Children aged three to six with a short limb below the elbow need a hand that opens and shuts at their own muscle signals, so that it can hold a cup or a toy while the other hand works. The product is a complete myoelectric prosthetic hand with its forearm. It is worn without a harness.

Orthopaedic dealers sell and fit it. They send a scan of each limb and must be able to adjust the muscle signals on the child. A typical limb is 46 mm wide at the elbow and 24 mm near its end, which lies 110 mm short of the wrist.

The child sets the wrist with the other hand, turning it either way without end. A parent changes the battery without tools. A grip must hold without draining the battery, and must come free by force when the battery is flat. Sweat, food and splashes are daily conditions.

This is a premium product: low mass and reliability outweigh price. The maker is a small precision workshop for children's prostheses. It can pay for simple moulds loaded by hand, but not for production-line tooling.

| Target or limit | Value |
|---|---|
| Yearly volume | 300, each for one child |
| Mass, complete | 400 g at most |
| Length, elbow end to fingertips | 330 mm at most |
| Palm width at the knuckles | 55 mm at most |
| Opening between the tips | 33 mm at least |
| Time from fully open to touch | 1.5 s at most |
| Pinch force | 25 N |
| Object held | 1 kg |
| Knock forcing the tips apart | 50 N, no damage |
| Wrist holds against turning | 0.5 N m |
| Supply | 4.8 V, the maker's standard |
| Grips in a day on one charge | 500 |
| Temperature | 0 to 60 °C |
| Drop | 1 m |
| Skin contact | ISO 10993-1 |

**Design reasoning**

## What the pinch asks of the drive

The tips meet about 53 mm from a knuckle axis inside the palm, so 25 N is 1.33 N m on the fingers and the same on the thumb. Soft tips with a friction of 0.5 then hold 2 × 0.5 × 25 = 25 N, against 10 N for the kilogram. The 50 N knock is 2.65 N m at the axis.

One powered movement is enough: index and middle finger swing against the thumb about one axle. Ring and little finger are soft fillers.

## Quick and strong from a small battery

Each digit group has a worm and a sector of a 44-tooth wheel, module 0.5. The two worms are geared together one to one, so they turn opposite ways. At the pinch, each sector's teeth carry 1325 / 11 = 120 N. With a friction of 0.1, the worms need 2 × 120 × 3.4 × tan(4.2° + 6.1°) = 148 N mm, or 0.15 N m. From open to touch is 25°, which is 1100° at the worms.

| Choice | Option | What settles it |
|---|---|---|
| Motors | one fast, 150:1 | about 0.12 N m at the worms within the pack's 1 A, so only 20 N of pinch |
| | one slow, 380:1 | 36 rpm at best: 1100° takes 5.1 s |
| | **both** | quick stroke at 900°/s, then up to about 0.19 N m |
| Holding | spur gears, motor kept on | 0.21 A empties 250 mAh in 1.2 h |
| | **worms** | lead angle 4.2°, locked from a friction of 0.07 |
| Wrist wiring | twisted cable | needs end stops; the brief wants endless turning |
| | **slip rings** | four tracks for two motors |
| Battery place | upper arm | a cable across the elbow |
| | **forearm** | free length between limb and wrist |

The slow motor would drag on the quick stroke, so it joins through a swing gear. When it runs in the closing direction, the drag of a 1.7 N spring swings the gear into mesh. After the pinch it backs off alone while the worms hold, and this parks the gear. The fast motor must wait for that.

A worm's thrust equals its tooth force, up to 241 N in a knock. The 693 ball bearings have a static rating of 176 N, so the crowned shaft ends bear on hardened pads and the bearings take only radial load.

## Letting go when the worms can't

Locked worms would trap a child's hand and pass every fall to the teeth. Each digit group therefore sits on a dry 5° cone, pressed by disc springs and set by a nut to slip at 50 N on the tip. For the thumb, 330 N on a mean radius of 3.55 mm gives 0.2 × 330 × 3.55 / sin 5° = 2.7 N m. A flat face of that radius would give 0.23 N m. A slipped digit is pushed back by hand.

At 2.65 N m the axle's 3.98 mm square sees about 210 MPa in shear. A sector tooth sees 241 / (3.6 × 0.5 × 0.39) = 340 MPa if it carries everything alone. Hence quenched and tempered steel for the axle and hard-drawn bronze for the sectors.

## A palm full of motors

Two 12 × 10 mm gear motors stand side by side but staggered in height. The wrist base reaches past them with two legs in the corners they leave free. A palm cover and a knuckle cap keep the glove off the gears and clutches. The glove is one seamless silicone skin, 1.2 mm thick.

## A wrist set by the other hand

The hand's spigot turns in a 27 mm bore. A rubber ring of 2.5 mm cord, squeezed by 0.5 mm, gives the friction, estimated at 0.7 N m. Across a palm of 48 mm that is a couple of 15 N forces. Whether a three-year-old manages them has to be tried; if not, the ring needs less squeeze, down to what 0.5 N m asks. Three dog-point screws run free in a groove and only keep the hand on. Two sprung wires press on each slip ring.

## Hanging the arm on a short limb

The socket closes behind the elbow's bony points with pads of up to 4.5 mm, which are to carry the arm without a harness. Four screws near its brim hold the forearm shell, but they span only 20 mm. A kilogram in the fingers, 256 mm ahead of them, would load them with a couple of 2560 / 20 = 128 N. A peg on the socket's closed end, seated in a cross wall of the shell 61 mm ahead of the screws, reduces this to 42 N.

Two electrodes with titanium contacts lie in windows of the socket. Their leads are coiled in the hollow forearm, so the fitter can remove four screws, draw the shell off and set the gains on the child.

## Battery

Four half-length AAA NiMH cells give 4.8 V and 250 mAh in a pack of 62 × 24 × 13.4 mm. It hooks under a lug at one end and is held by a finger lever at the other. The lever's hook is undercut by 22°, so a pull on the pack draws it shut. The lever carries the contact blades. A leather strap goes over the pack.

Left open, the bay would take every splash on its contacts. A silicone sleeve, 1 mm thick, therefore covers pack, lever and strap, and its ends grip the shell's bare skin on both sides of the bay. They are moulded 10% under size. With a stiffness of about 1 MPa they press with 1 × 0.1 × 1 / 28 = 0.0036 MPa, or 3.6 kPa; water splashed at 2 m/s brings 2 kPa. Shells differ with the children's limbs, so the sleeve is moulded in several sizes, and each shell gets the largest whose ends are at least 10% under size for it. A parent rolls the sleeve toward the hand to reach the pack and its switch.

## Materials and processes for 300 a year

| Pieces | Material | Process, and what it asks |
|---|---|---|
| Socket | clear PETG | filament printed, polished |
| Forearm shell, battery frame, latch and pack case, electrode cases and lids, palm cover, knuckle cap | PA12 | powder printed; no moulds, printed fits mostly get 0.15 to 0.25 mm a side |
| Wrist ring, wrist base | aluminium 6061 | turned and milled; the base hard anodised |
| Motor plate, gear housing | aluminium 7075 | milled; in each, worm seats and dowel holes cut in one set-up |
| Fingers, thumb | aluminium 7075 | milled from plate, so flat outlines |
| Worm shafts | 16MnCr5 | turned, hobbed, case-hardened, ground |
| Sectors | phosphor bronze | turned as wheels, milled out, hobbed |
| Axle, force pinion | 42CrMo4 | turned; the pinion hobbed, the axle's running faces ground |
| Speed pinion; swing gear | brass; phosphor bronze | turned, hobbed |
| Swing pin; swing arm | stainless steel | turned; cut from sheet |
| Slip rings, blades; contact wires, terminals | phosphor bronze, gilt | cut from strip; bent |
| Digit coats, fillers, glove, splash sleeve | silicone | moulded in hand-loaded tools |
| Electrode gaskets; skin contacts | silicone; titanium | cut from sheet; turned |
| Boards | FR4 | assembled and varnished |

Motors, bearings, bushes, disc springs, cells, switch, screws and dowels are bought.

## Assembly and service

1. Build the plate with its motors and screw it to the wrist base, with the palm cover between them. Then add worms, gears and housing, which cover those screws.
2. Set both clutches on the bench, then fit sectors, fingers and axle. The axle enters from the thumb's side.
3. Fit the knuckle cap. Plug the motors into the contact board and seat it in the spigot.
4. Bond wrist ring and battery frame into the shell. Feed the electrode leads through the cross wall, push the socket home and screw it on.
5. Plug the leads of the electrodes and the latch into the controller and seat it, push in the hand, turn in its three screws and pull on the glove. Latch, pack, strap and splash sleeve come last.

With the glove off, those three screws release the hand. The contact board is held with silicone that peels off when a motor is changed.

## Check against the brief

| Target | Verdict |
|---|---|
| 300 a year | met: no production-line tooling |
| Mass 400 g | 368 g estimated; to be weighed |
| Length 330 mm | met: about 294 mm with the hand open |
| Palm 55 mm | met: 48 mm |
| Opening 33 mm | met: about 37 mm between gloved tips |
| 1.5 s to touch | met by calculation: 1100 / 900 = 1.2 s |
| Pinch 25 N | not yet shown: 0.15 N m needed at a friction of 0.1, 0.19 available; little is left at 0.12, where the pinch is about 26 N after losses in gears and bearings, so to be confirmed on a gauge; if it falls short, the slow motor's limit of 0.21 A must rise |
| 1 kg held | met by calculation at a friction of 0.5, with its centre near the tips; wet or off-centre objects to be tested |
| Knock 50 N | clutches slip there; to be tested |
| Wrist 0.5 N m | 0.7 N m estimated; to be tested |
| 4.8 V | met |
| 500 grips | 500 × 0.25 + 65 for standby = 190 of 250 mAh, estimated; to be tested. At the 3.3 V supply's full 20 mA, the 125 mAh left by the grips last only 6 h, so the mean standby current must be measured and, if too high, cut in the controller |
| 0 to 60 °C, 1 m drop | to be tested |
| ISO 10993-1 | to be tested |
| Grip held without current | the worms lock above a friction of 0.07; to be tested |
| Release with a flat battery | by the clutches, at 50 N on the tip; to be tested |
| Battery changed without tools, endless wrist, signals set on the child | met |
| Sweat, food, splashes | not yet met at the wrist, the rest to be tested; at the battery bay the sleeve's ends press with 3.6 kPa, against 2 kPa from a splash. At the wrist the glove stands 0.2 to 0.4 mm clear so that it can turn, and water can creep in: it needs a sealing lip there |
| Worn without a harness | not shown: the pads must carry arm and kilogram, about 13 N, without hurting; trial fittings must settle their depth |
| Reliability | not shown: 500 grips a day are about 180,000 a year; motors, worms, sectors and slip rings need an endurance run |
| Price | not costed |

Weak spots that stay open:
- The cones run dry. 0.03 mm of wear lets a cone sink 0.34 mm, half the springs' travel, and the digit then slips at about the pinch force. The dealer must therefore measure the slip force at each service and bring it back to 50 N, with the nut or, once the cone has sunk too far for that, with new parts; a wear test has to give the interval before release.
- There is no position or force sensor. Force is judged from motor current, so it varies with the worms' friction. The dealer must reset it on a gauge at each service; if it drifts too far in between, the hand needs a force sensor.
- A torn glove lets water into the hand, and a splash sleeve that is torn or not rolled back fully lets it into the battery bay. Wetting both on purpose must show what fails; those parts then need seals of their own.

design.py (build123d, millimetres) builds the pieces and their assembly, and ends with product, the parts list, where each made piece names the folder of its shop programs. Its other words: bodies: what moves as one, the first standing still; joins: how the copies of a body hold; joints: a tree, each at 0 in the pose drawn; holds_by: the pair that keeps a setting, or hand, or load; stops: copies that meet at the end of a range; couples: gears, screws, belts and cables; followers: pushed along until they touch; springs: their two ends; cables: drawn only; order: each copy with the way it comes from, and how far; show: about six seconds of the product at work; stands: false if it is held, hung or bolted down; mounted: what a wall, door or bench holds; bends: pressed aside as the other moves; in_place: wound, tied or threaded where it sits; limbs: a latch, tab or flap that bends as part of its piece; yearly: how many are made in a year; spec: the ratings, loads, sizes and flows of such a product; turn: leaves its place by turning; aside: pushed off its place meanwhile; drives: what moves each axis; tools: tool points with their payload. Part 1 of 4:

FILE: design.py
"""Child's below-elbow myoelectric prosthesis: socket, forearm, exchangeable battery, friction wrist and a gloved two-motor hand."""
import math
from bisect import bisect
from collections import namedtuple
from functools import cache

from build123d import *


# Frames. The wrist axis is x, the wrist face is at x = 0. The forearm has its elbow crease toward its z and the battery toward its -y.
AXIS_HEIGHT = 34.8
ARM_ROLL, HAND_ROLL, HAND_BACK = -33, -18, 15  # the palm stands back from the wrist axis by HAND_BACK
ARM = Pos(0, 0, AXIS_HEIGHT) * Rot(ARM_ROLL, 0, 0)
WRIST = Pos(0, 0, AXIS_HEIGHT) * Rot(HAND_ROLL, 0, 0)
HAND = WRIST * Rot(0, -HAND_BACK, 0)

# Glove, in the hand's frame
GLOVE_WALL = 1.2
WEB_X, GROOVE_X, PAD_X = 68, 44, 60  # the fingers part at WEB_X; their grooves start at GROOVE_X, the palm's pad rounds off from PAD_X
FINGER_PITCH, MIDDLE_Y = 12, 11.4
INDEX_Y, RING_Y, LITTLE_Y, THUMB_Y = (MIDDLE_Y + k * FINGER_PITCH for k in (1, -1, -2, 0.5))
PALM = [  # x, y0, y1, z0, z1, fullness, fall toward the thumb's side
    (4, -18.6, 18.6, -19, 17, 2, 0), (14, -18.8, 19.5, -21, 15, 2.1, 0.02), (28, -19, 22.5, -22, 13.5, 2.6, 0.04),
    (42, -18.8, 26.7, -22, 13.6, 3.1, 0.05), (49, -18.6, 29, -21.8, 14.4, 3.3, 0.05), (56, -18.3, 29.2, -21.4, 14, 3.2, 0.05), (WEB_X, -18.1, 29, -20, 12.5, 2.8, 0.06)]
PALM_STATIONS = (1, 4, 9, 15, 21, 27, 32, 37, 42, 46.5, 50.5, 54.5, 58, 61, 63, 64.5, 66, 67, WEB_X)
DIGITS = {  # rows of the centre line: x, y, z, half width, half height
    "index": [(x, INDEX_Y, z, w, h) for x, z, w, h in ((44, 2.5, 5.4, 7), (56, 3.2, 5.4, 7.2), (66, 2.4, 5.4, 6.6), (76, -1.5, 5.4, 6.2), (83, -10, 5.3, 5.8), (85, -20, 5.2, 5.4), (83.1, -28.2, 5, 5))],
    "middle": [(x, MIDDLE_Y, z, w, h) for x, z, w, h in ((44, 6, 5.4, 7), (56, 7, 5.4, 7), (66, 6.5, 5.4, 6.6), (76, 2.5, 5.4, 6.2), (84.5, -6, 5.3, 5.8), (87.5, -17, 5.2, 5.4), (84.2, -28.2, 5, 5))],
    "ring": [(x, RING_Y, z, w, h) for x, z, w, h in ((44, 6, 5.4, 7), (56, 7, 5.4, 7), (66, 6, 5.4, 6.5), (76, 1.5, 5.4, 6), (84.5, -6.5, 5.2, 5.5), (89, -16.5, 4.8, 4.8))],
    "little": [(x, LITTLE_Y, z, w, h) for x, z, w, h in ((44, 2, 5.4, 7.5), (56, 3, 5.4, 7.5), (66, 1.5, 5.4, 7), (76, -4.5, 5.2, 6.2), (88, -14.5, 4.8, 4.8))],
    "thumb": [(18, 7, -4, 7, 7), (32, 12, -10, 10, 11), (44, 16, -16, 11, 12.5), (54, THUMB_Y, -25, 9.5, 10.5), (63, THUMB_Y, -33, 7.5, 7.8), (73, THUMB_Y, -38.3, 6.8, 6.2), (83, THUMB_Y, -39, 6.4, 5.6)]}
SLEEVE = [(3, 17.2), (-6, 17.4), (-14, 19), (-22, 20.7)]  # x and inner radius, in the wrist's frame
FOLD_X, FOLD_R, CUFF_X, CUFF_R = -27, 28.5, 8, 30.5  # the turned-back cuff

# Forearm and socket, in the forearm's frame: x, half width, z0, z1
SHELL_WALL, SOCKET_WALL, SOCKET_PLAY, COLLAR_L = 2, 3.9, 0.15, 8  # the socket's wall covers the inserts on the limb's side; the shell ends at the wrist ring's collar
FOREARM = [(-205, 28, 10.5, 69), (-186, 29.6, 1, 60.5), (-168, 29.3, -7.3, 52), (-153, 29, -14.4, 44.6), (-135, 28, -18.5, 39), (-114, 26, -20, 32.5), (-90, 24.5, -23, 25.5),
           (-66, 24.5, -27, 23), (-48, 24.5, -27.5, 22), (-34, 22.8, -24.5, 21), (-24, 20.8, -20.8, 20.8), (-14, 18.8, -18.8, 18.8), (-COLLAR_L, 17.5, -17.5, 17.5)]
STUMP = [(-157, 26.5, -9.5, 44), (-148, 23.3, -9, 40.6), (-136, 19.5, -7.5, 36.4), (-124, 16, -5, 30.5)]  # the socket's outside where it leaves the shell
STUMP_END = -108
# Trim lines round the limb, from the far ear at 0 over the crease at 90 to the near ear at 180: angle, x where the lip begins, its flare outward, and the pad inside it.
# The pads close behind both condyles and the olecranon, and the arm hangs by them
SHELL_TRIM = [(angle, x, 0, 0) for angle, x in ((0, -167), (25, -160), (50, -147), (70, -137), (90, -135), (108, -139), (124, -152), (139, -165), (153, -177), (175, -183), (205, -182), (240, -178.5),
                                                (275, -178), (310, -178), (335, -174))]
BRIM_TRIM = [(0, -172, 1, 4.5), (22, -167, 1.5, 4), (40, -164, 4, 2), (54, -155, 5.5, 0), (70, -141, 4.5, 0), (90, -138, 4.5, 0), (110, -143.5, 3.5, 0), (125, -159, 2, 0), (138, -174, 1, 0.5), (152, -185, 1, 3),
             (172, -189.5, 1, 4), (205, -189.5, 1, 3.5), (240, -186, 1, 2.5), (275, -185, 1, 2.5), (310, -185, 1, 2.5), (338, -180, 1, 3.5)]
LIP_REACH, LIP_R, PAD_L = 4, 1.6, 14
SOCKET_SCREWS = [(-178, -1, 33), (-158, -1, 19), (-171, 1, 12), (-158, 1, 24)]  # x, side, z
SOCKET_SCREW_D, SOCKET_SCREW_L, SOCKET_BOSS, SPOT_DEPTH, INSERT_D, INSERT_L, INSERT_ROOM = 2.5, 4, 7.5, 0.6, 3.5, 3, 0.3
# A peg on the socket's closed end sits in a cross wall of the shell and shares the arm's bending with the screws; it lies along the socket's way out
SOCKET_WAY, PEG_D, PEG_Z, PEG_ROOT, PEG_END, PEG_LEAD_IN = (-1, 0, 0.475), 12, 10, -111, -102.5, 1
CROSS_WALL_X, CROSS_WALL_T, LEAD_WAY_D, LEAD_WAYS = -105.5, 3, 8, [(-8, -7), (14, 12)]  # the electrodes' plugs pass through the lead ways
PEG = Plane((CROSS_WALL_X, 0, PEG_Z), z_dir=SOCKET_WAY).location

# Skin electrodes, 27 x 18: z points away from the skin
ELECTRODE_L, ELECTRODE_W, ELECTRODE_H, ELECTRODE_R, ELECTRODE_WALL = 27, 18, 5.8, 3, 1
ELECTRODE_X, ELECTRODE_Y, ELECTRODE_Z, ELECTRODE_TILT, ELECTRODE_ROLL = -139.5, 15, 13.5, 14, 20
EAR_Y, EAR_Z, EAR_T, EAR_W, EAR_SCREW_D, EAR_INSERT_D = 11.8, 3.4, 1.2, 5.6, 2, 3
FLANGE_W, WINDOW_PLAY, GASKET_T, GASKET_SQUEEZED, TRIMMER_HOLE = 1.8, 0.25, 0.5, 0.4, 2.5
STUD_PITCH, STUD_HEAD, STUD_HEAD_H, STUD_D, STUD_L, STUD_THREAD, STUD_HOLE = 9, 7, 1.2, 3.5, 3, 2.8, 3.5
AMPLIFIER_L, AMPLIFIER_W, AMPLIFIER_T, TRIMMER_AT, LEAD_X = 24.4, 15.4, 0.8, (4.6, 4.8), 7.5
STUDS, LEAD_HOLES = [(k * STUD_PITCH, 0) for k in (-1, 0, 1)], [(LEAD_X + 1.8 * k, -4.2) for k in (-1, 0, 1)]
BOARD_HOLE, WIRE_HOLE = 1.8, 0.6
ELECTRODES = [ARM * Pos(ELECTRODE_X, 0, ELECTRODE_Z) * Rot(-side * (90 + ELECTRODE_ROLL), 0, 0) * Pos(0, 0, ELECTRODE_Y) * Rot(0, ELECTRODE_TILT, 0) for side in (-1, 1)]

# Battery: x along the pack toward the wrist, z out of the forearm, from the floor of the frame
BAY_IN_ARM = Pos(-84.5, -17.6, 1.2) * Rot(0, 8, 0) * Rot(90, 0, 0)
BAY = ARM * BAY_IN_ARM
PACK_L, PACK_W, PACK_H, PACK_R, PACK_WALL, PACK_SEAM, PACK_EDGE = 62, 24, 13.4, 2.5, 1.3, 7.6, 1.6
FRAME_BACK, FRAME_FRONT, FRAME_WALL, FRAME_H, FRAME_RIM, FRAME_PLAY = -37.8, 31.3, 1.2, 9.4, 1, 0.2
LUG_W, LUG_T, LUG_REACH, LUG_NOTCH, PACK_END = 8, 1.4, 1.1, 1.2, 2.2  # the pack's end wall is thicker where the lug enters it
FOOT_PLAY, FOOT_LEAD_IN = 0.5, 0.5
LATCH_X, LATCH_Z, LATCH_W, LATCH_T, LATCH_PIVOT, LATCH_SWING, HOOK_REACH = -34.2, 1.1, 13, 1.8, 2, 10, 1.7
HOOK_ANGLE, HOOK_PLAY, HOOK_TOP, CATCH_L, END_GAP = 22, 0.35, 16, 2, 0.2  # the hook is undercut, so that a pull on the pack draws it shut
HOOK_LAND, HOOK_LEAD_IN = 0.5, 50  # the pack's edge pushes the hook aside on this slope
TAIL_X, TAIL_W, TAIL_TOP, FOOT_X, FOOT_W, FOOT_TOP, LATCH_UNDER = -37, 5, 2.9, -27, 2.4, 1.6, -1.2  # the lever's tail and foot
CRADLE_H, CRADLE_Y, SNAP_T, SNAP_BARB, RING_X = 3, 10.2, 0.9, 0.6, -36.3
RING_BORE, RING_CORD, RING_PRESS = 3, 1, 0.8  # the ring spring stands on edge, pressed by RING_PRESS between its pocket and the shut lever's tail, half at each
RING_Z = TAIL_TOP + RING_BORE / 2 + RING_CORD - RING_PRESS / 2
BLADE_Y, BLADE_T, BLADE_BACK, BLADE_TIP, BLADE_Z, BLADE_H = 4.6, 0.5, TAIL_X, -27.8, 0.2, 1.6
TERMINAL_X, TERMINAL_W, TERMINAL_T, TERMINAL_R, TERMINAL_Z, WAIST_R, WAIST_Z, TERMINAL_GRIP = -28.3, 2.4, 0.25, 0.9, 9.6, 0.7, 1.1, 0.2  # each leg presses by TERMINAL_GRIP
ANCHOR_Z, PRINT_PLAY = -2.3, 0.15  # the battery lead's height under the frame, and the play on each side of a printed fit
PLUNGER_X, PLUNGER_D, PLUNGER_NOSE, PLUNGER_L, PLUNGER_STEP, PLUNGER_BOSS = -28, 3, 2.2, 4.8, 3.8, 4.9
CELL_D, CELL_L, CELL_X, TAB_T, TAB_W = 10.4, 24.6, -21.1, 0.2, 4  # half-length AAA cells
SWITCH_X, SWITCH_L, SWITCH_W, SWITCH_H, SWITCH_TRAVEL, SWITCH_SLOT = -23.6, 8.5, 3.7, 3.5, 2, 11
RIB_X, RIB_L = -19, 17
CELLS = [(CELL_X + TAB_T + k * (CELL_L + TAB_T), side * (CELL_D / 2 + 0.1), PACK_WALL + CELL_D / 2 + 0.05) for k in (0, 1) for side in (-1, 1)]

# Strap: x is the forearm's y, y is its z. Each bend is a circle of the strap's middle: centre and radius, negative where it turns right
STRAP_W, STRAP_T, LOOP_WIRE, LOOP_PITCH, STRAP_FALL, RIVET_BACK, RIVET_HOLE = 17, 1.5, 2.5, 8, 6, 10.5, 2.6
STRAP = ARM * Pos(-79, 0, 0) * Rot(0, 0, -10) * Rot(0, 8, 0) * Plane.YZ.location
LOOP_AT, LOOP_SLOPE = Vector(7, 27.2), -18
FAR_BAR = LOOP_AT + Vector(LOOP_PITCH, 0).rotate(Axis.Z, LOOP_SLOPE)
FOLD = 1.5 * STRAP_T
UNDER = FOLD - STRAP_T - 0.05  # the short end lies under the long one
STRAP_TOP = Pos(LOOP_AT) * Rot(0, 0, STRAP_FALL)  # the riveted end lies along this frame's -x
WRAP_AT, WRAP_R, TAPE_T, TAPE_FROM, TAPE_TO = Vector(0, -0.5), 26.5, 1.5, -10, 25  # the far side
STRAP_BENDS = [((STRAP_TOP * Pos(-14, UNDER)).position, 0), ((STRAP_TOP * Pos(-7, UNDER - 3)).position, -3), (LOOP_AT, FOLD),
               ((STRAP_TOP * Pos(-16, FOLD - 18)).position, 18), (Vector(-27.6, 8), 6), (Vector(-27.6, -7.5), 6), (WRAP_AT, WRAP_R), (FAR_BAR, -FOLD), (WRAP_AT, -WRAP_R - STRAP_T - TAPE_T)]

# Splash sleeve, in the forearm's frame. Its ends grip the shell's bare skin; between them it clears the pack, the open lever and the strap
SPLASH_WALL, SPLASH_PLAY, SPLASH_ENDS = 1, 0.03, (-134, -36)
SPLASH_RISE, SPLASH_FALL = (-129, -118), (-43, -55)  # from the skin to the full room, at the elbow's end and at the hand's
SPLASH_ROOM = [  # x, half width on the battery's side and on the far side, z0, z1, fullness
    (-129, 36.5, 29, -20.5, 38.5, 2.8), (-118, 36.5, 28.5, -21, 35, 2.8), (-92, 36.5, 32.5, -28, 33.5, 2.8), (-76, 36.5, 32.5, -30, 32.7, 2.8), (-55, 36.5, 30, -29.5, 28, 2.8)]

# Wrist, about x
WRIST_D, WRIST_BORE, RING_TAIL, RING_L = 34, 27, 30.3, 20
LEDGE_X, LEDGE_T, LEDGE_BORE, LUG_R, BOARD_SCREW_R = -13, 3.5, 25, 1.9, 11.3
CONTROLLER_D, CONTROLLER_T, TRACK_W, TRACK_T = 26.6, 1, 1.1, 0.3
TRACKS = {"Centre contact": 0, "Inner slip ring": 2.4, "Middle slip ring": 4, "Outer slip ring": 5.6}  # bronze with hard gold, soldered on the controller
TRACK_RADII = list(TRACKS.values())
PLUGS = {"battery": (0, 6.6), "near": (-8.6, 0), "far": (8.6, 0)}  # the controller's sockets
SPIGOT_D, SPIGOT_L, WRIST_GAP, FLANGE_X = 26.94, 9.5, 0.1, 2.2
KEEP_X, KEEP_W, KEEP_D, KEEP_SCREW_D, KEEP_SCREW_L, KEEP_ANGLES = -5.7, 2.15, 24.6, 3, 4, (90, 210, 330)
DOG_D, DOG_L, DOG_GAP = 2, 1, 0.3  # the screws' dog points keep the hand on; they stand clear of the groove's floor
# The friction ring is squeezed by 0.5 mm and presses on the bore with 220 N, which hold 0.7 N m. It lies ahead of the screws' holes and never passes them
O_RING_X, O_RING_CORD, O_GROOVE_D, O_GROOVE_W, MOUTH_W, MOUTH_L = -2.25, 2.5, 23, 3.1, 0.6, 1
CUP_D, CUP_X, WAY_D, CARRIER_D, CARRIER_T = 22, -7.4, 20.5, 21.9, 1.6
WIRE_D, WIRE_REACH, WIRE_TAIL, WIRE_BEND, WIRE_PRESS = 0.4, 7.5, 1, 0.8, 0.4  # each wire is soldered in to a gauge, WIRE_PRESS higher than it sits
WIRE_PITCH, WIPER_HOLE = 0.45, 1  # two wires run side by side on each ring
MOTOR_PLUGS = {"speed": (-2.6, -3), "force": (1.6, 2.4)}  # the contact board's sockets
PINS_APART = {"speed": 1, "force": 2}  # the force motor takes the outer pins of three
TAG_ROOM_AT, TAG_ROOM_D = (3.9, -0.7), 6  # x and z of the scallop round the speed motor's outer tag
PALMAR_LEG, DORSAL_LEG, LEG_SPLIT, LEG_ROOT = (14.5, -9, -2.6), (-8.5, 4.1, 9.5), -1.6, 3.2  # outer y, z0, z1 in the hand's frame
WIPERS = [(r, 90 * k) for r, k in zip(TRACK_RADII, (0, 1, 2, 3))]  # track radius, angle round the wrist

# Grip drive. The gearbox's x and y are the hand's y and z; its z runs toward the fingers from the front of the motor plate
PLATE_X, PLATE_T, AXLE_X, AXLE_Z = 33.5, 4.5, 48.4, 4
OPEN, SHUT, OVERTRAVEL = 23.5, 1.5, 4  # each digit's swing from rest, where the glove is slack: to its open stop (37 mm clear between the gloved tips), until the tips pinch, and to its shut stop
GEARBOX = HAND * Plane.YZ.offset(PLATE_X).location
MODULE, SYNC_TEETH, PINION_TEETH, GEAR_Z, GEAR_W, BACKLASH = 0.5, 20, 14, 1.7, 3, 0.05
# Hard worms run in throated bronze sectors: a pinch of 25 N is 120 N on the teeth, with a mean flank pressure of 340 MPa (DIN 3996)
WORM_D, WORM_L, WHEEL_TEETH, SECTOR_TEETH, SECTOR_W, SECTOR_HUB, BOSS_W, THROAT_DEPTH = 6.8, 10, 44, 5, 3.6, 5, 4.8, 0.35
FINGER_SET, THUMB_SET = (teeth * 360 / WHEEL_TEETH for teeth in (-1.65, 0.75))  # at rest, each sector stands so far forward of its middle
LEAD, LEAD_ANGLE, WORM_ROOT_W = math.pi * MODULE, math.degrees(math.atan(MODULE / WORM_D)), 0.4  # left-handed, 4.2 degrees: it locks itself from a friction of 0.07
WORM_Y, AXLE_AT = AXLE_Z - 14.45, AXLE_X - PLATE_X
THUMB_WORM = Vector(-3.5, WORM_Y)
FINGER_WORM = THUMB_WORM + Vector(MODULE * SYNC_TEETH, 0)
THUMB_SECTOR_Y, FINGER_SECTOR_Y = THUMB_WORM.X, FINGER_WORM.X
SPEED_AT = THUMB_WORM + Vector(MODULE * SYNC_TEETH, 0).rotate(Axis.Z, 115)
FORCE_AT, SWING_L, SWING = Vector(4.5, 3.2), MODULE * PINION_TEETH, 12
SPAN, MESH = FINGER_WORM - FORCE_AT, MODULE * (SYNC_TEETH + PINION_TEETH) / 2
SWING_ANGLE = math.degrees(math.atan2(SPAN.Y, SPAN.X) + math.acos((SWING_L**2 + SPAN.length**2 - MESH**2) / (2 * SWING_L * SPAN.length)))
IDLER_AT, IDLER_OUT = (FORCE_AT + Vector(SWING_L, 0).rotate(Axis.Z, SWING_ANGLE + a) for a in (0, SWING))
MOTOR_W, MOTOR_H, MOTOR_GEARS, MOTOR_CAN, MOTOR_SHAFT, MOTOR_FLAT, MOTOR_SHAFT_L, MOTOR_BOSS, MOTOR_APART = 12, 10, 9, 15, 3, 2.5, 10, 4, 9  # N20 gear motor
BEARING_BORE, BEARING_D, BEARING_W, BEARING_RING, BEARING_LIP, BEARING_SEAT, JOURNAL_D = 3, 8, 3, 4.3, 6.5, 8.02, 2.99  # 693, open
POCKET_Z, FLANGE_Z, SEAT_Z, NOSE_Z, END_PLAY, GEAR_ROOM = 6.5, 7.5, 21, 26.3, 0.1, 0.4
REAR_SEAT, PAD_D, PAD_T, PAD_GAP, CROWN_R = 2.4, 6.3, 1, 0.3, 10  # the worms' crowned ends bear on hard pads, so the ball bearings take no thrust
WORM_ROOM, NOSE_R, NOSE_TOP, NOSE_EDGE, SLOT_FLOOR, SLOT_R, CHEEK_R, CHEEK_FILLET, CHEEK_ROOT = 9, 6, -2, 1, -7, 1.6, 5, 3.2, 3.5
HUB_D, ARM_EYE, ARM_T, IDLER_BORE, IDLER_TAIL, IDLER_HEAD, STEADY_D = 5, 4.5, 1.5, 2.5, 2, 4.2, 4
DRAG_D, DRAG_WIRE, DRAG_L, DRAG_FREE, DRAG_SEAT_D, DRAG_SEAT = 3.5, 0.3, 2, 4, 3.7, 0.6  # the spring that presses the swing gear on its arm, with 1.7 N
LONG_SCREWS, SUNK_SCREW = [(-12.2, -8.5), (1.5, -16.7)], (11.2, 6.3)
DOWELS, LEG_SCREWS = [(-9.9, 6.8), (12.6, -15)], [(1.5, -5.5), (12, -6), (-4.6, 6.6)]
MOTOR_SCREWS = [(at.X + k * MOTOR_APART / 2, at.Y) for at in (SPEED_AT, FORCE_AT) for k in (-1, 1)]
MOTOR_SINK, LEG_SINK, HOUSING_SINK, DOWEL_D, DOWEL_L, DOWEL_PRESS, DOWEL_SLIP, LEAD_IN = 1.8, 2.2, 2, 2.5, 6, 2.48, 2.53, 0.3
DOWEL_DRILL, DOWEL_DEPTH, RELIEF_D = 2.3, 4, 4.2
CASE = [(LONG_SCREWS[1], 2.3), (DOWELS[1], 2.3), (IDLER_OUT, 5.2), (SUNK_SCREW, 3), (LEG_SCREWS[2], 3), (DOWELS[0], 2.3), (SPEED_AT, 7.1), (LONG_SCREWS[0], 2.3), (THUMB_WORM, 7)]
AXLE_D, AXLE_PLAY, BUSH_D, BUSH_L, BONE_T, THUMB_T = 5, 0.03, 7, 5, 5, 3.5
ULNAR_Y, OUTER_D, OUTER_BUSH_L, SQUARE, SQUARE_PLAY, SET_SCREW_D, SET_SCREW_L = -10.3, 4, 4, 4, 0.02, 2.5, 3
CHEEK_Y = FINGER_SECTOR_Y - BOSS_W / 2 - END_PLAY  # the middle cheek's face toward the fingers' sector
SQUARE_FROM, SQUARE_TO = (THUMB_SECTOR_Y + side * (BOSS_W / 2 + END_PLAY) for side in (-1, 1))
SLOTS = {"thumb": (SQUARE_FROM, SQUARE_TO), "finger": (CHEEK_Y, FINGER_WORM.X + NOSE_R + SLOT_R)}  # the fingers' slot is open to the side, for their hub and keel

# Slip clutches. Disc springs in series press the thumb on a cone of the axle, and the fingers on a cone of their sector; each bore is lapped to its cone and runs dry.
# Each nut is set so that its digit gives at 50 N on the tip (2.7 N m), twice the pinch: the hand can be freed without current, and a fall doesn't reach the teeth.
# The stacks are pressed by 0.7 mm, so a cone wears 0.03 mm before it gives at the pinch. A digit that has slipped is pushed back by hand, with the grip shut
CONE_ANGLE, CONE_SHORT, TAKE_UP, CLUTCH_PITCH = 5, 0.3, 0.5, 0.5  # each cone ends CONE_SHORT inside its hub, which has room to sink by TAKE_UP
Clutch = namedtuple("Clutch", "seat cone thread nut_flats nut_h disc_d disc_bore disc_t disc_rise press discs slip")  # seat: the y where the springs bear; cone: the bore there
THUMB_CLUTCH = Clutch(seat=THUMB_Y + THUMB_T / 2, cone=6.8, thread=3, nut_flats=5.5, nut_h=1.5, disc_d=8, disc_bore=3.2, disc_t=0.5, disc_rise=0.2, press=0.14, discs=5, slip=40)  # 330 N
FINGER_HUB_R, FINGER_HUB_T, FINGER_STEP, STEP_R = 7.1, 2.7, 8.6, 1  # the middle finger is thinner round the axle, to make room for its springs
FINGER_CLUTCH = Clutch(seat=MIDDLE_Y - BONE_T / 2 + FINGER_HUB_T, cone=8.8, thread=7, nut_flats=10, nut_h=1.5, disc_d=14, disc_bore=7.2, disc_t=0.5, disc_rise=0.4, press=0.25, discs=3, slip=25)  # 245 N
KEEL_DROP, KEEL_R, FOOT_REACH, NOTCH_R = 8, 1.4, 10, 3.2  # slipped fingers land on the housing's nose: forced back with their keel, forced shut with their foot
CONE_FROM, AXLE_END = THUMB_Y - THUMB_T / 2 - TAKE_UP, THUMB_CLUTCH.seat + 4.8

# Digits
KNUCKLE_SCREW, KNUCKLE_PIN, KNUCKLE_R, EYE_R, KNUCKLE_PIN_L = (59.8, 2.6), (62.9, 0.2), 2.6, 2.2, 40
KNUCKLE_TOP, KNUCKLE_SPIGOT, KNUCKLE_SEAT, KNUCKLE_SEAT_L = FINGER_PITCH - BONE_T / 2, 3.97, 4, 1.5
BONES = {  # the aluminium digits: x, z, half height
    "middle": [(AXLE_X, AXLE_Z, 5.5), (58, 5.3, 4.7), (67, 5.9, 3.5), (76, 2.5, 2.7), (84.5, -6, 2.3), (87.5, -17, 1.9), (84.7, -26.6, 1.6)],
    "index": [(*KNUCKLE_SCREW, 3.3), (67, 2.3, 3.2), (76, -1.5, 2.7), (83, -10, 2.3), (85, -20, 1.9), (83.5, -26.6, 1.6)],
    "thumb": [(AXLE_X, AXLE_Z, 5.2), (50.5, -9, 4.2), (54.5, -23, 3.8), (63, -33, 3.3), (73, -38.3, 2.7), (82.5, -39, 2)]}
FILLER_X, THUMB_COAT_X, HOOD_X, HOOD_Z = 59.5, 64, 66.5, 5.4  # behind HOOD_X a finger's coat is a hood over its knuckle
FILLER_EYE_R, FILLER_EYE_W, ROOT_TAPER = 2.4, 5, 0.07  # coats and fillers taper where they reach into the palm
COVER_WALL, COVER_END, COVER_PLAY, BULKHEAD_T = 1.1, 39.5, 0.05, 1.6
CAP_GAP, CAP_SKIRT, CAP_FLOOR, CAP_THREAD, CAP_HOLE = 0.3, -2, 0.9, 3.7, 4.6  # the knuckle cap stands CAP_GAP clear of all that moves
CAP_SCREWS = [(42.8, (ULNAR_Y + SQUARE_FROM) / 2), (42.8, (SQUARE_TO + CHEEK_Y) / 2)]
CAP_SLOT = (MIDDLE_Y - BONE_T / 2 - TAKE_UP - CAP_GAP, FINGER_CLUTCH.seat + 2 * CAP_GAP)  # the middle finger's neck passes between these
CAP_FRONT = [(10.7, -20), (10.7, CAP_SLOT[0] - 1), (8.25, CAP_SLOT[0] + 1), (8.25, 16), (7.6, 20), (7.6, 30)]  # its reach about the axle, and y

UP, DOWN = (Align.CENTER, Align.CENTER, Align.MIN), (Align.CENTER, Align.CENTER, Align.MAX)


def headings(circles):
    """The direction, in radians, of the tangent from each circle (centre, radius) to the next."""
    steps = [(Vector(b) - Vector(a), s - r) for (a, r), (b, s) in zip(circles, circles[1:])]
    return [math.atan2(d.Y, d.X) - math.asin(grow / d.length) for d, grow in steps]


def belt(circles, turns, offset=0.0):
    """Arcs on the circles, each from one heading to the next, and the straights between them; offset to the right."""
    edges, last = [], None
    for (centre, r), start, end in zip(circles, turns, turns[1:]):
        sweep = (end - start) % math.tau if r > 0 else -((start - end) % math.tau) if r else 0
        points = [Vector(centre) + Vector(math.sin(start + sweep * t), -math.cos(start + sweep * t)) * (r + offset) for t in (0, 0.5, 1)]
        edges += [] if last is None else [Edge.make_line(last, points[0])]
        edges += [Edge.make_three_point_arc(*points)] if r else []
        last = points[2]
    return edges


def outline(circles):
    """The face inside a belt that runs anticlockwise round the circles."""
    turns = headings([*circles, circles[0]])
    edges = belt(circles, [turns[-1], *turns])
    return Face(Wire([*edges, Edge.make_line(edges[-1] @ 1, edges[0] @ 0)]))


def ribbon(circles, turns, thickness):
    """The edge of a strip that runs round the circles."""
    sides = [belt(circles, turns, side * thickness / 2) for side in (-1, 1)]
    return Face(Wire([*sides[0], *sides[1], Edge.make_line(sides[0][0] @ 0, sides[1][0] @ 0), Edge.make_line(sides[0][-1] @ 1, sides[1][-1] @ 1)]))


def gear_face(module, teeth, count=None, turn=0.0, shift=0.0):
    """Involute teeth of 20 degrees, one of them on +x; with count, only so many about +x on a plain root circle. The profile is shifted outward by shift."""
    pitch, pressure = module * teeth / 2, math.radians(20)
    base, root, tip = pitch * math.cos(pressure), pitch - 1.25 * module + shift, pitch + module + shift
    involute = lambda a: math.tan(a) - a
    half = lambda r: (math.pi * module / 2 + 2 * shift * math.tan(pressure) - BACKLASH) / (2 * pitch) + involute(pressure) - involute(math.acos(min(base / r, 1)))
    at = lambda r, a: Vector(r * math.cos(a + math.radians(turn)), r * math.sin(a + math.radians(turn)))
    radii = [max(base, root) + (tip - max(base, root)) * t for t in (0, 0.45, 1)]
    middles = [math.tau * (k - (count or 0) // 2) / teeth for k in range(count or teeth)]
    edges = []
    for a, following in zip(middles, [*middles[1:], middles[0] + math.tau]):
        for side in (-1, 1):
            edges.append(Edge.make_three_point_arc(*(at(r, a + side * half(r)) for r in radii)))
            if root < base:
                edges.append(Edge.make_line(at(root, a + side * half(root)), at(base, a + side * half(base))))
        edges.append(Edge.make_three_point_arc(*(at(tip, a + k * half(tip)) for k in (-1, 0, 1))))
        edges.append(Edge.make_three_point_arc(at(root, a + half(root)), at(root, (a + following) / 2), at(root, following - half(root))))
    return Face(Wire(edges))


def meshed(centre, turn, teeth, other, other_teeth):
    """The turn at which a gear at other meshes with the one at centre."""
    line = math.degrees(math.atan2(other.Y - centre.Y, other.X - centre.X))
    return line + 180 + 180 / other_teeth + (line - turn) * teeth / other_teeth


def turned(*points):
    """A section of (radius, z) points, to be revolved about z."""
    return Face(Wire.make_polygon([(r, 0, z) for r, z in points]))


def across(x, y, z):
    """A frame in the hand whose z runs toward the thumb's side."""
    return HAND * Pos(x, y, z) * Rot(-90, 0, 0)


def between(rows, x):
    """The values of a table at x, on curves that pass through its rows and never overshoot them."""
    x = min(max(x, rows[0][0]), rows[-1][0])
    k = min(bisect([r[0] for r in rows], x), len(rows) - 1) - 1
    step = rows[k + 1][0] - rows[k][0]
    t, values = (x - rows[k][0]) / step, []
    for i in range(1, len(rows[0])):
        rates = [(b[i] - a[i]) / (b[0] - a[0]) for a, b in zip(rows, rows[1:])]
        slopes = [rates[0], *(2 * p * q / (p + q) if p * q > 0 else 0 for p, q in zip(rates, rates[1:])), rates[-1]]
        values.append((1 + 2 * t) * (1 - t) ** 2 * rows[k][i] + t * (1 - t) ** 2 * step * slopes[k] + t * t * (3 - 2 * t) * rows[k + 1][i] + t * t * (t - 1) * step * slopes[k + 1])
    return values


def ramp(x, start, end):
    t = min(max((x - start) / (end - start), 0), 1)
    return t * t * (3 - 2 * t)


def curve(point, spans=4):
    """A spline through point(0) to point(1), tangent to that function at both ends."""
    ends = [(point(t + 1e-4) - point(t - 1e-4)) / (2e-4 * spans) for t in (0, 1)]
    return Edge.make_spline([point(k / spans) for k in range(spans + 1)], ends, parameters=list(range(spans + 1)), scale=False)


@cache
def centre_line(digit):
    """A digit's centre line."""
    line = Edge.make_spline([r[:3] for r in DIGITS[digit]])
    return line, [(line.param_at_point(r[:3]), *r[3:]) for r in DIGITS[digit]]


@cache
def station(digit, x):
    """The share of a digit's centre line at which it first passes x."""
    line, low, high = centre_line(digit)[0], 0, 0.8
    for _ in range(36):
        middle = (low + high) / 2
        low, high = (middle, high) if (line @ middle).X < x else (low, middle)
    return low


def oval(centre, way, half_width, half_height, angle):
    across = (Vector(0, 1, 0) - way * way.Y).normalized()
    return centre + across * half_width * math.cos(math.radians(angle)) + way.cross(across) * half_height * math.sin(math.radians(angle))


QUARTERS = ((-25, 25), (25, 155), (155, 205), (205, 335))  # a digit's outline: thumb's side, back, little finger's side, pad


def digit_form(digit, wall=0.0, start=None):
    """A digit from x = start, where it is cut square, to its round tip; wall inside the glove's skin."""
    line, sizes = centre_line(digit)
    first = station(digit, start) if start else 0
    count, rings = round((1 - first) * line.length / 2.5), []
    for k in range(count + 1):
        u = first + (1 - first) * k / count
        past_web = (u - station(digit, WEB_X - wall)) * line.length if digit != "thumb" else line.length
        turn, taper = ramp(past_web, 0, 12), ROOT_TAPER * max(-past_web, 0)
        rings.append((line @ u, (Vector(1, 0, 0) * (1 - turn) + (line % u) * turn).normalized(), *(s - wall - taper for s in between(sizes, u))))
    centre, way, half_width, half_height = rings[-1]
    for angle in map(math.radians, (22, 42, 58, 72, 83)):
        rings.append((centre + way * half_height * math.sin(angle), way, half_width * math.cos(angle), half_height * math.cos(angle)))
    return Solid.make_loft([Wire([curve(lambda t: oval(*ring, a + (b - a) * t)) for a, b in QUARTERS]) for ring in rings])


def palm_outline(x, wall):
    """The palm's section: round at the wrist, then full, then drawn in to the four fingers."""
    place = x - wall * ramp(x, GROOVE_X, PAD_X)
    y0, y1, z0, z1, n, fall = between(PALM, x)
    rise = max(PALM[0][0] - x, 0) * math.sin(math.radians(HAND_BACK))
    lean = math.tan(math.radians(HAND_BACK)) * (1 - ramp(x, PALM[0][0], 30))
    roots = {}
    for digit in ("index", "middle", "ring", "little"):
        line, sizes = centre_line(digit)
        u = station(digit, max(place, GROOVE_X))
        roots[digit] = (line @ u, Vector(1, 0, 0), *(s - wall for s in between(sizes, u)))
    middle, half = (INDEX_Y + LITTLE_Y) / 2, (INDEX_Y - LITTLE_Y) / 2 + roots["index"][2]

    def blended(lobe, side):
        turn = side * math.acos(min(max((lobe.Y - middle) / half, -1), 1))
        heel = turn < -math.pi / 2  # under the little finger the section is a plain ellipse
        full = 1 if heel else (abs(math.cos(turn)) ** n + abs(math.sin(turn)) ** n) ** (-1 / n)
        y = ((y1 - y0) / 2 - wall) * full * math.cos(turn)
        z = (z0 + z1) / 2 + rise + ((z1 - z0) / 2 - wall) * full * math.sin(turn) - fall * y
        back = ramp(math.sin(turn), -0.7, 0.4)
        share = back * ramp(x, GROOVE_X, WEB_X) + (1 - back) * (max(x - PAD_X, 0) / (WEB_X - PAD_X)) ** 2
        plain = Vector(place + lean * z, (y0 + y1) / 2 + y, z)
        return plain + (Vector(place, lobe.Y, lobe.Z) - plain) * share

    def arc(digit, quarter):
        a, b = QUARTERS[quarter]
        return curve(lambda t: blended(oval(*roots[digit], a + (b - a) * t), math.copysign(1, math.sin(math.radians(a + (b - a) * t)))))

    def bridge(one, other, quarter):
        p, q = oval(*roots[one], QUARTERS[quarter][1]), oval(*roots[other], QUARTERS[quarter][0])
        sag = Vector(0, 0, wall * (0.6 + 0.3 * abs(q.Z - p.Z)) if quarter == 1 else 0)  # the wall keeps its thickness under each groove
        return curve(lambda t: blended(p + (q - p) * t - sag * 4 * t * (1 - t), 2 - quarter), 2)

    edges, order = [], list(roots)
    for quarter, row in ((1, order), (3, order[::-1])):
        edges += [arc(row[0], quarter - 1), arc(row[0], quarter)]
        for one, other in zip(row, row[1:]):
            edges += [bridge(one, other, quarter), arc(other, quarter)]
    return Wire(edges)


@cache
def hand_form(wall=0.0):
    """Palm and fingers as one solid, wall inside the glove's skin; an inner one runs past the wrist."""
    palm = Solid.make_loft([palm_outline(x, wall) for x in (PALM_STATIONS[0] - wall, *PALM_STATIONS[1:])])
    fingers = [digit_form(digit, wall, WEB_X - wall) for digit in ("index", "middle", "ring", "little")]
    return palm.fuse(*fingers)


def sleeve_outline():
    """Half a section of the glove's sleeve with its cuff turned back, along the wrist axis."""
    lip, bore = FOLD_X + 4, SLEEVE[-1][1]
    with BuildSketch() as sleeve:
        with BuildLine():
            inside = Spline(*SLEEVE[::-1])
            step = Line(SLEEVE[0], (SLEEVE[0][0], SLEEVE[0][1] + GLOVE_WALL + 0.4))
            outside = Spline(step @ 1, *[(x, r + GLOVE_WALL) for x, r in SLEEVE[1:]])
            inner_fold = ThreePointArc(outside @ 1, (FOLD_X + GLOVE_WALL, (bore + FOLD_R) / 2), (lip + 1, FOLD_R - GLOVE_WALL))
            under = Spline(inner_fold @ 1, (lip + 12, FOLD_R - GLOVE_WALL - 0.2), (CUFF_X, CUFF_R - GLOVE_WALL))
            rim = ThreePointArc(under @ 1, (CUFF_X + GLOVE_WALL / 2, CUFF_R - GLOVE_WALL / 2), (CUFF_X, CUFF_R))
            over = Spline(rim @ 1, (lip + 12, FOLD_R - 0.2), (lip + 1, FOLD_R))
            ThreePointArc(over @ 1, (FOLD_X, (bore + FOLD_R) / 2), inside @ 0)
        make_face()
    return sleeve.face()


def sleeve_form():
    return Solid.revolve(sleeve_outline(), 360, Axis.X).rotate(Axis.Y, HAND_BACK)


@cache
def whole_hand_form(wall=0.0):
    return hand_form(wall).fuse(digit_form("thumb", wall))


def make_glove():
    # One seamless skin. It is moulded with its cuff turned back and its tips just apart
    with BuildPart() as glove:
        add(whole_hand_form())
        add(whole_hand_form(GLOVE_WALL), mode=Mode.SUBTRACT)
        add(sleeve_form())
    return glove.part


def limb_outline(x, half, z0, z1):
    return Wire([curve(lambda t: oval(Vector(x, 0, (z0 + z1) / 2), Vector(1, 0, 0), half, (z1 - z0) / 2, a + 180 * t), 8) for a in (90, 270)])


def inset(rows, x, wall):
    """A row of the table at x, wall inside its sloping skin."""
    here, before, after = (between(rows, x + d) for d in (0, -2, 2))
    return [v + way * wall * math.hypot(1, (b - a) / 4) for v, a, b, way in zip(here, before, after, (-1, 1, -1))]


@cache
def forearm_form(wall=0.0):
    start, end = FOREARM[0][0] - wall, FOREARM[-1][0] + wall
    return Solid.make_loft([limb_outline(x, *inset(FOREARM, x, wall)) for x in (start + (end - start) * k / 26 for k in range(27))])


SOCKET = [(x, *inset(FOREARM, x, SHELL_WALL + SOCKET_PLAY)) for x in (-205, -196, -188, -180, -172, -164)] + STUMP


def socket_dome(wall):
    """Outlines of the socket's closed end, from its tip back; wall inside its skin."""
    end, rings = STUMP[-1][0], []
    half, z0, z1 = inset(SOCKET, end, wall)
    for angle in map(math.radians, range(82, 16, -11)):
        share, depth = math.cos(angle) / math.cos(math.radians(16)), (math.sin(angle) - math.sin(math.radians(16))) / (1 - math.sin(math.radians(16)))
        rings.append((end + (STUMP_END - wall - end) * depth, half * share, (z0 + z1) / 2 - (z1 - z0) / 2 * share, (z0 + z1) / 2 + (z1 - z0) / 2 * share))
    return rings


@cache
def socket_form(wall):
    stations = [STUMP[-1][0] - 5 * k for k in range(10)]
    return Solid.make_loft([limb_outline(*ring) for ring in (*socket_dome(wall), *((x, *inset(SOCKET, x, wall)) for x in stations))])


def on_outline(x, half, z0, z1, angle):
    return oval(Vector(x, 0, (z0 + z1) / 2), Vector(1, 0, 0), half, (z1 - z0) / 2, angle)


def lipped_wall(rows, trim, wall, reach, radius, steps, dome=lambda wall: ()):
    """A wall from the last of its rows back to its trim line, where it flares over reach and ends in a lip of that radius; a dome closes its other end."""
    line, start = [(angle + turn, *values) for turn in (-360, 0, 360) for angle, *values in trim], rows[-1][0]

    def skin(x, angle, depth=0.0):
        return on_outline(x, *inset(rows, x, depth), angle)

    @cache
    def section(angle):
        """Points of the wall at one angle: up its outside, over the lip, and down its inside."""
        root, flare, pad = between(line, angle)
        along = skin(between(line, angle + 10)[0], angle + 10) - skin(between(line, angle - 10)[0], angle - 10)
        out = (skin(root - 1, angle) - skin(root + 1, angle)).cross(along).normalized()
        onward, under = along.cross(out).normalized(), root - out.X * (wall + pad)
        outside, inside = ([*(on_outline(*ring, angle) for ring in dome(depth)), *(skin(x, angle, depth + more * ramp(x, end + PAD_L, end)) for x in (start + (end - start) * k / steps for k in range(steps + 1)))]
                           for end, depth, more in ((root, 0, 0), (under, wall, pad)))
        tip = outside[-1] + onward * (reach + radius) + out * (flare - radius)
        middle = tip - onward * (tip - inside[-1]).dot(onward)
        lip = [outside[-1] + onward * reach * k / 3 + out * flare * ramp(k, 0, 3) for k in (1, 2)]
        lip += [tip - onward * radius * (1 - math.sin(a)) + out * radius * math.cos(a) for a in map(math.radians, (0, 30, 60))]
        lip += [middle + (tip - middle) * math.cos(a) + (inside[-1] - middle) * math.sin(a) for a in map(math.radians, range(0, 90, 15))]
        return [*outside, *lip, *inside[::-1]]

    rings = [Wire([curve(lambda t: section((a + 180 * t) % 360)[k], 18) for a in (90, 270)]) for k in range(len(section(90)))]
    bands = [face for k in range(0, len(rings) - 1, 3) for face in Shell.make_loft(rings[k:k + 4]).faces()]
    return Solid(Shell([*bands, *([Face(rings[0]), Face(rings[-1])] if dome(0) else [Face(rings[0], [rings[-1]])])])).fix()


def screw_seat(x, side, z):
    """A frame on the shell's skin, z outward."""
    def skin(x, z):
        half, z0, z1 = between(FOREARM, x)
        return Vector(x, side * half * math.sqrt(1 - ((2 * z - z0 - z1) / (z1 - z0)) ** 2), z)
    normal = (skin(x, z + 0.5) - skin(x, z - 0.5)).cross(skin(x + 0.5, z) - skin(x - 0.5, z)) * side
    return Plane(skin(x, z), z_dir=normal).location


def frame_outline(grow):
    """The inside of the battery frame, grown all round."""
    with BuildSketch() as face:
        with Locations(((FRAME_BACK + FRAME_FRONT) / 2, 0)):
            RectangleRounded(FRAME_FRONT - FRAME_BACK + 2 * grow, PACK_W + 2 * (FRAME_PLAY + grow), PACK_R + grow)
    return face.face()


def make_forearm_shell():
    seat, rim = FRAME_H - FRAME_WALL, FRAME_WALL + FRAME_RIM
    half, z0, z1 = inset(FOREARM, CROSS_WALL_X, SHELL_WALL / 2)
    pad = Solid.make_loft([(BAY_IN_ARM * Pos(0, 0, z) * frame_outline(rim + grow)).outer_wire() for z, grow in ((-5, 5), (2, 3.8), (seat, 0.5))])
    with BuildPart() as shell:
        add(lipped_wall(FOREARM, SHELL_TRIM, SHELL_WALL, SHELL_WALL / 2, SHELL_WALL / 2, 27))
        add(pad - forearm_form(SHELL_WALL / 2))  # the skin rises to the battery frame
        with BuildSketch(Plane.YZ.offset(CROSS_WALL_X)):  # the cross wall, with the bore for the socket's peg
            with Locations((0, (z0 + z1) / 2)):
                Ellipse(half, (z1 - z0) / 2)
            with Locations(*LEAD_WAYS):
                Circle(LEAD_WAY_D / 2, mode=Mode.SUBTRACT)
        extrude(amount=CROSS_WALL_T / 2, both=True)
        with Locations(PEG):
            Cylinder(PEG_D / 2, 4 * CROSS_WALL_T, mode=Mode.SUBTRACT)
        with BuildSketch(Plane(BAY_IN_ARM).offset(-3)):
            add(frame_outline(FRAME_WALL + 0.15))
        extrude(amount=20, mode=Mode.SUBTRACT)
        with BuildSketch(Plane(BAY_IN_ARM).offset(seat)):
            add(frame_outline(rim + 0.25))
        extrude(amount=8, mode=Mode.SUBTRACT)
        with Locations(Plane.YZ.offset(-RING_L)):  # seat of the wrist ring
            Cone(between(FOREARM, -RING_L)[0] - 1, WRIST_D / 2 - 0.8, RING_L - COLLAR_L, align=UP)
            Cylinder(RING_TAIL / 2 + 0.1, RING_L, align=UP, mode=Mode.SUBTRACT)
        with Locations(*[screw_seat(*s) * Pos(0, 0, -SPOT_DEPTH) for s in SOCKET_SCREWS]):
            Cylinder(2.6, 2, align=UP, mode=Mode.SUBTRACT)
            Cylinder(SOCKET_SCREW_D / 2 + 0.2, 4, align=DOWN, mode=Mode.SUBTRACT)
    return shell.part


def electrode_flange(grow):
    """The flange round an electrode with its two ears, grown all round."""
    with BuildSketch() as flange:
        RectangleRounded(ELECTRODE_L + 2 * (FLANGE_W + grow), ELECTRODE_W + 2 * (FLANGE_W + grow), ELECTRODE_R + FLANGE_W + grow)
        SlotCenterToCenter(2 * EAR_Y, EAR_W + 2 * grow, rotation=90)
    return flange.face()


def make_socket():
    windows = [ARM.inverse() * place for place in ELECTRODES]
    with BuildPart() as bosses:
        with Locations(*[screw_seat(*s) for s in SOCKET_SCREWS]):
            Cylinder(SOCKET_BOSS / 2, SHELL_WALL + INSERT_L, align=DOWN)
        add(forearm_form(SHELL_WALL + 0.03), mode=Mode.INTERSECT)
    with BuildPart() as collars:  # seats of the electrodes' gaskets
        with BuildSketch(*[Plane(w).offset(EAR_Z - GASKET_SQUEEZED) for w in windows]):
            add(electrode_flange(0))
        extrude(amount=-8)
        add(socket_form(SOCKET_WALL / 2), mode=Mode.SUBTRACT)
    with BuildPart() as peg:
        with Locations(PEG):
            Cylinder(PEG_D / 2 - SOCKET_PLAY, 2 * PEG_D)
        split(bisect_by=Plane.YZ.offset(PEG_ROOT))
        split(bisect_by=Plane.YZ.offset(PEG_END), keep=Keep.BOTTOM)
        chamfer(peg.faces().sort_by(Axis.X)[-1].edges(), PEG_LEAD_IN)
    with BuildPart() as socket:
        add(lipped_wall(SOCKET, BRIM_TRIM, SOCKET_WALL, LIP_REACH, LIP_R, 15, socket_dome))
        add(bosses.part)
        add(collars.part)
        add(peg.part)
        with Locations(*[screw_seat(*s) for s in SOCKET_SCREWS]):
            Cylinder(INSERT_D / 2, SHELL_WALL + INSERT_L + INSERT_ROOM, align=DOWN, mode=Mode.SUBTRACT)
        with BuildSketch(*[Plane(w).offset(-6) for w in windows]):
            RectangleRounded(ELECTRODE_L + 2 * WINDOW_PLAY, ELECTRODE_W + 2 * WINDOW_PLAY, ELECTRODE_R + WINDOW_PLAY)
        extrude(amount=12, mode=Mode.SUBTRACT)
        with BuildSketch(*[Plane(w).offset(EAR_Z - GASKET_SQUEEZED) for w in windows]):
            add(electrode_flange(WINDOW_PLAY))
        extrude(amount=4, mode=Mode.SUBTRACT)
        with Locations(*[w * Pos(0, side * EAR_Y, EAR_Z - GASKET_SQUEEZED) for w in windows for side in (-1, 1)]):
            Cylinder(EAR_INSERT_D / 2, INSERT_L + INSERT_ROOM, align=DOWN, mode=Mode.SUBTRACT)
    return socket.part


def make_electrode_case():
    with BuildPart() as case:
        with BuildSketch():
            RectangleRounded(ELECTRODE_L, ELECTRODE_W, ELECTRODE_R)
        extrude(amount=ELECTRODE_H)
        fillet(case.edges().group_by(Axis.Z)[0], 0.8)
        with BuildSketch(Plane.XY.offset(EAR_Z)):  # the flange that presses the gasket on the socket
            add(electrode_flange(0))
            with Locations((0, -EAR_Y), (0, EAR_Y)):
                Circle(1.2, mode=Mode.SUBTRACT)
        extrude(amount=EAR_T)
        with BuildSketch(Plane.XY.offset(ELECTRODE_WALL)):
            RectangleRounded(ELECTRODE_L - 2 * ELECTRODE_WALL, ELECTRODE_W - 2 * ELECTRODE_WALL, ELECTRODE_R - ELECTRODE_WALL)
        extrude(amount=ELECTRODE_H, mode=Mode.SUBTRACT)
        with Locations(*STUDS):
            Cylinder(STUD_D / 2 + 1, STUD_L, align=UP)
            Cylinder(STUD_D / 2 + 0.1, STUD_L, align=UP, mode=Mode.SUBTRACT)
        with Locations((LEAD_X, -ELECTRODE_W / 2, ELECTRODE_H)):  # notch that grips the lead, which is sealed in with the lid
            Box(1.7, 4, 3.4, mode=Mode.SUBTRACT)
    return case.part


def make_electrode_lid():
    with BuildPart() as lid:
        with BuildSketch():
            RectangleRounded(ELECTRODE_L, ELECTRODE_W, ELECTRODE_R)
        extrude(amount=ELECTRODE_WALL)
        chamfer(lid.edges().group_by(Axis.Z)[-1], 0.4)
        with Locations(*[(x, y * (ELECTRODE_W / 2 - ELECTRODE_WALL - 0.6)) for x in (-8, 0) for y in (-1, 1)]):
            Box(3, 0.9, 0.8, align=DOWN)
        with Locations(TRIMMER_AT):
            Cylinder(TRIMMER_HOLE / 2, 4, mode=Mode.SUBTRACT)
    return lid.part


def make_electrode_gasket():
    with BuildPart() as gasket:
        with BuildSketch():
            add(electrode_flange(0))
            RectangleRounded(ELECTRODE_L, ELECTRODE_W, ELECTRODE_R, mode=Mode.SUBTRACT)
            with Locations((0, -EAR_Y), (0, EAR_Y)):
                Circle(EAR_SCREW_D / 2 + 0.1, mode=Mode.SUBTRACT)
        extrude(amount=GASKET_T)
    return gasket.part


def make_trimmer_plug():
    with BuildPart() as plug:
        Cylinder(TRIMMER_HOLE / 2 + 1, 0.6, align=UP)
        fillet(plug.edges().group_by(Axis.Z)[-1], 0.4)
        Cylinder(TRIMMER_HOLE / 2 + 0.15, ELECTRODE_WALL, align=DOWN)
        chamfer(plug.edges().group_by(Axis.Z)[0], 0.2)
        Cylinder(TRIMMER_HOLE / 2 - 0.35, ELECTRODE_WALL, align=DOWN, mode=Mode.SUBTRACT)
    return plug.part


STUD = [(0, -STUD_HEAD_H), (STUD_HEAD / 2 - 0.6, -STUD_HEAD_H), (STUD_HEAD / 2, 0.6 - STUD_HEAD_H), (STUD_HEAD / 2, 0), (STUD_D / 2, 0), (STUD_D / 2, STUD_L - 0.3), (STUD_D / 2 - 0.3, STUD_L)]

def make_skin_contact():
    with BuildPart() as stud:
        revolve(turned(*STUD, (0.8, STUD_L), (0.8, STUD_L - STUD_THREAD), (0.625, STUD_L - STUD_THREAD), (0.625, STUD_L - STUD_HOLE), (0, STUD_L - STUD_HOLE)), Axis.Z)
    return stud.part


def make_amplifier_board():
    with BuildPart() as board:
        with BuildSketch():
            RectangleRounded(AMPLIFIER_L, AMPLIFIER_W, 2)
            with Locations(*STUDS):
                Circle(BOARD_HOLE / 2, mode=Mode.SUBTRACT)
            with Locations(*LEAD_HOLES):
                Circle(WIRE_HOLE / 2, mode=Mode.SUBTRACT)
        extrude(amount=AMPLIFIER_T)
    return board.part


def make_battery_frame():
    seat, gap = FRAME_H - FRAME_WALL, LATCH_W / 2 + PRINT_PLAY
    with BuildPart() as frame:
        with BuildSketch(Plane.XY.offset(-FRAME_WALL)):
            add(frame_outline(FRAME_WALL))
        extrude(amount=FRAME_H)
        with BuildSketch(Plane.XY.offset(seat)):
            add(frame_outline(FRAME_WALL + FRAME_RIM))
        extrude(amount=FRAME_WALL)
        fillet(frame.edges().group_by(Axis.Z)[-1], 0.9)
        fillet(frame.edges().group_by(Axis.Z)[0], 1)
        with BuildSketch():
            add(frame_outline(0))
        extrude(amount=FRAME_H, mode=Mode.SUBTRACT)
        with Locations((FRAME_FRONT - LUG_REACH, 0, PACK_SEAM)):  # the lug that the pack hooks under
            Box(LUG_REACH + 0.5, LUG_W, LUG_T, align=(Align.MIN, Align.CENTER, Align.MAX))
        with Locations((-PACK_L / 2 - END_GAP, 0, 0)):  # cradles of the lever, which also stop the pack's end
            Box(5.1, 2 * CRADLE_Y, CRADLE_H, align=(Align.MAX, Align.CENTER, Align.MIN))
        with BuildSketch(Plane.XZ):
            with Locations((LATCH_X, LATCH_Z + 2)):
                SlotCenterToCenter(3.9, LATCH_PIVOT + 0.3, rotation=90)
        extrude(amount=CRADLE_Y, both=True, mode=Mode.SUBTRACT)
        with Locations((FOOT_X + 0.6, 0, CRADLE_H + 0.4)):  # window for the lever and its leads
            Box(16, 2 * gap, 8, align=(Align.MAX, Align.CENTER, Align.MAX), mode=Mode.SUBTRACT)
        with Locations(*[(LATCH_X, side * (PACK_W / 2 + 1), 1.4) for side in (-1, 1)]):  # catches of the retainer
            Box(3.8, 2, 2, mode=Mode.SUBTRACT)
        with Locations((0, 0, ANCHOR_Z)):  # bridge that anchors the battery lead
            Box(4, 4.4, -2 * (ANCHOR_Z + FRAME_WALL) + 0.6)
            Box(4, 2.4, 1.2, mode=Mode.SUBTRACT)
    return frame.part


def catch_height(x):
    """The slope on the pack's lid that the hook bears on."""
    return PACK_H + (CATCH_L - PACK_L / 2 - x) * math.tan(math.radians(HOOK_ANGLE))


def make_latch_lever():
    back, face, tip = LATCH_X - LATCH_PIVOT / 2 - 0.3, -PACK_L / 2 - END_GAP, -PACK_L / 2 + HOOK_REACH
    nose = catch_height(tip) + HOOK_PLAY + HOOK_LAND
    crest = tip - (HOOK_TOP - nose) / math.tan(math.radians(HOOK_LEAD_IN))
    with BuildPart() as lever:
        with BuildSketch(Plane.XZ):
            Polygon((back, LATCH_UNDER), (face, LATCH_UNDER), (face, catch_height(face) + HOOK_PLAY), (tip, catch_height(tip) + HOOK_PLAY), (tip, nose), (crest, HOOK_TOP),
                    (face - LATCH_T, HOOK_TOP), (face - LATCH_T, TAIL_TOP), (back, TAIL_TOP), align=None)
        extrude(amount=LATCH_W / 2, both=True)
        with Locations((TAIL_X, 0, TAIL_TOP)):
            Box(LATCH_X - TAIL_X, TAIL_W, TAIL_TOP - LATCH_UNDER, align=(Align.MIN, Align.CENTER, Align.MAX))
        with Locations((FOOT_X, 0, FOOT_TOP)):
            Box(FOOT_X - LATCH_X, FOOT_W, FOOT_TOP - LATCH_UNDER, align=(Align.MAX, Align.CENTER, Align.MAX))
        with Locations(Location((LATCH_X, 0, LATCH_Z), (90, 0, 0))):
            Cylinder(LATCH_PIVOT / 2, 2 * CRADLE_Y - 1)
        with Locations(*[(LATCH_X, side * BLADE_Y, BLADE_Z) for side in (-1, 1)]):
            Box(12, BLADE_T + 0.1, BLADE_H, align=UP, mode=Mode.SUBTRACT)
    return lever.part


def make_lever_retainer():
    front, under, side_y = -PACK_L / 2 - LUG_REACH, CRADLE_H + 1.4, PACK_W / 2 + FRAME_PLAY - PRINT_PLAY
    with BuildPart() as retainer:
        with BuildSketch(Plane.XY.offset(under)):
            add(frame_outline(-PRINT_PLAY))
            with Locations((front, 0)):
                Rectangle(2 * PACK_L, 2 * PACK_W, align=(Align.MIN, Align.CENTER), mode=Mode.SUBTRACT)
        extrude(amount=FRAME_H - under)
        with Locations(Location((LATCH_X, 0, LATCH_Z), (0, -LATCH_SWING, 0)) * Pos(-PACK_L / 2 - END_GAP - LATCH_T - LATCH_X, 0, 0)):  # the lever's room and stop
            Box(8, LATCH_W + 0.6, 14, align=(Align.MIN, Align.CENTER, Align.MIN), mode=Mode.SUBTRACT)
        with Locations(*[(LATCH_X, side * (LATCH_W / 2 + 1.6), LATCH_Z + LATCH_PIVOT / 2 + PRINT_PLAY) for side in (-1, 1)]):  # posts on the pivots
            Box(LATCH_PIVOT, 2.6, CRADLE_H, align=UP)
        with Locations(*[(LATCH_X - 0.3, side * (side_y - 1), FRAME_H - 1.4) for side in (-1, 1)]):
            Box(5, 2.6, 5, align=DOWN, mode=Mode.SUBTRACT)
        with BuildSketch(Plane.YZ.offset(LATCH_X)):  # snap arms
            for side in (-1, 1):
                Polygon(*[(side * y, z) for y, z in ((side_y - SNAP_T, 0.7), (side_y - 0.1, 0.7), (side_y + PRINT_PLAY + SNAP_BARB, 1.9), (side_y + PRINT_PLAY + SNAP_BARB, 2.25), (side_y, 2.25),
                                                     (side_y, FRAME_H - 1), (side_y - SNAP_T, FRAME_H - 1))][::side], align=None)
        extrude(amount=1.6, both=True)
        with Locations(Location((RING_X, 0, RING_Z - RING_PRESS / 2), (0, 90, 0))):  # pocket of the ring spring
            Cylinder(RING_BORE / 2 + RING_CORD, RING_CORD + 0.1, mode=Mode.SUBTRACT)
    return retainer.part


def make_contact_blade():
    with BuildPart() as blade:
        with BuildSketch():
            with Locations((BLADE_BACK, 0)):
                Rectangle(BLADE_TIP - BLADE_BACK, BLADE_H, align=(Align.MIN, Align.MIN))
        extrude(amount=BLADE_T)
    return blade.part


def pack_shell(z0, z1):
    """The pack's hollow case between two heights."""
    with BuildPart() as case:
        with BuildSketch():
            RectangleRounded(PACK_L, PACK_W, PACK_R)
        extrude(amount=PACK_H)
        fillet(case.edges().group_by(Axis.Z)[0], PACK_EDGE)
        fillet(case.edges().group_by(Axis.Z)[-1], PACK_EDGE / 2)
        with BuildSketch(Plane.XY.offset(PACK_WALL)):
            with Locations(((PACK_WALL - PACK_END) / 2, 0)):
                RectangleRounded(PACK_L - PACK_WALL - PACK_END, PACK_W - 2 * PACK_WALL, PACK_R - PACK_WALL)
        extrude(amount=PACK_H - 2 * PACK_WALL, mode=Mode.SUBTRACT)
        with Locations((0, 0, z0)):
            Box(2 * PACK_L, 2 * PACK_W, z1 - z0, align=UP, mode=Mode.INTERSECT)
    return case.part
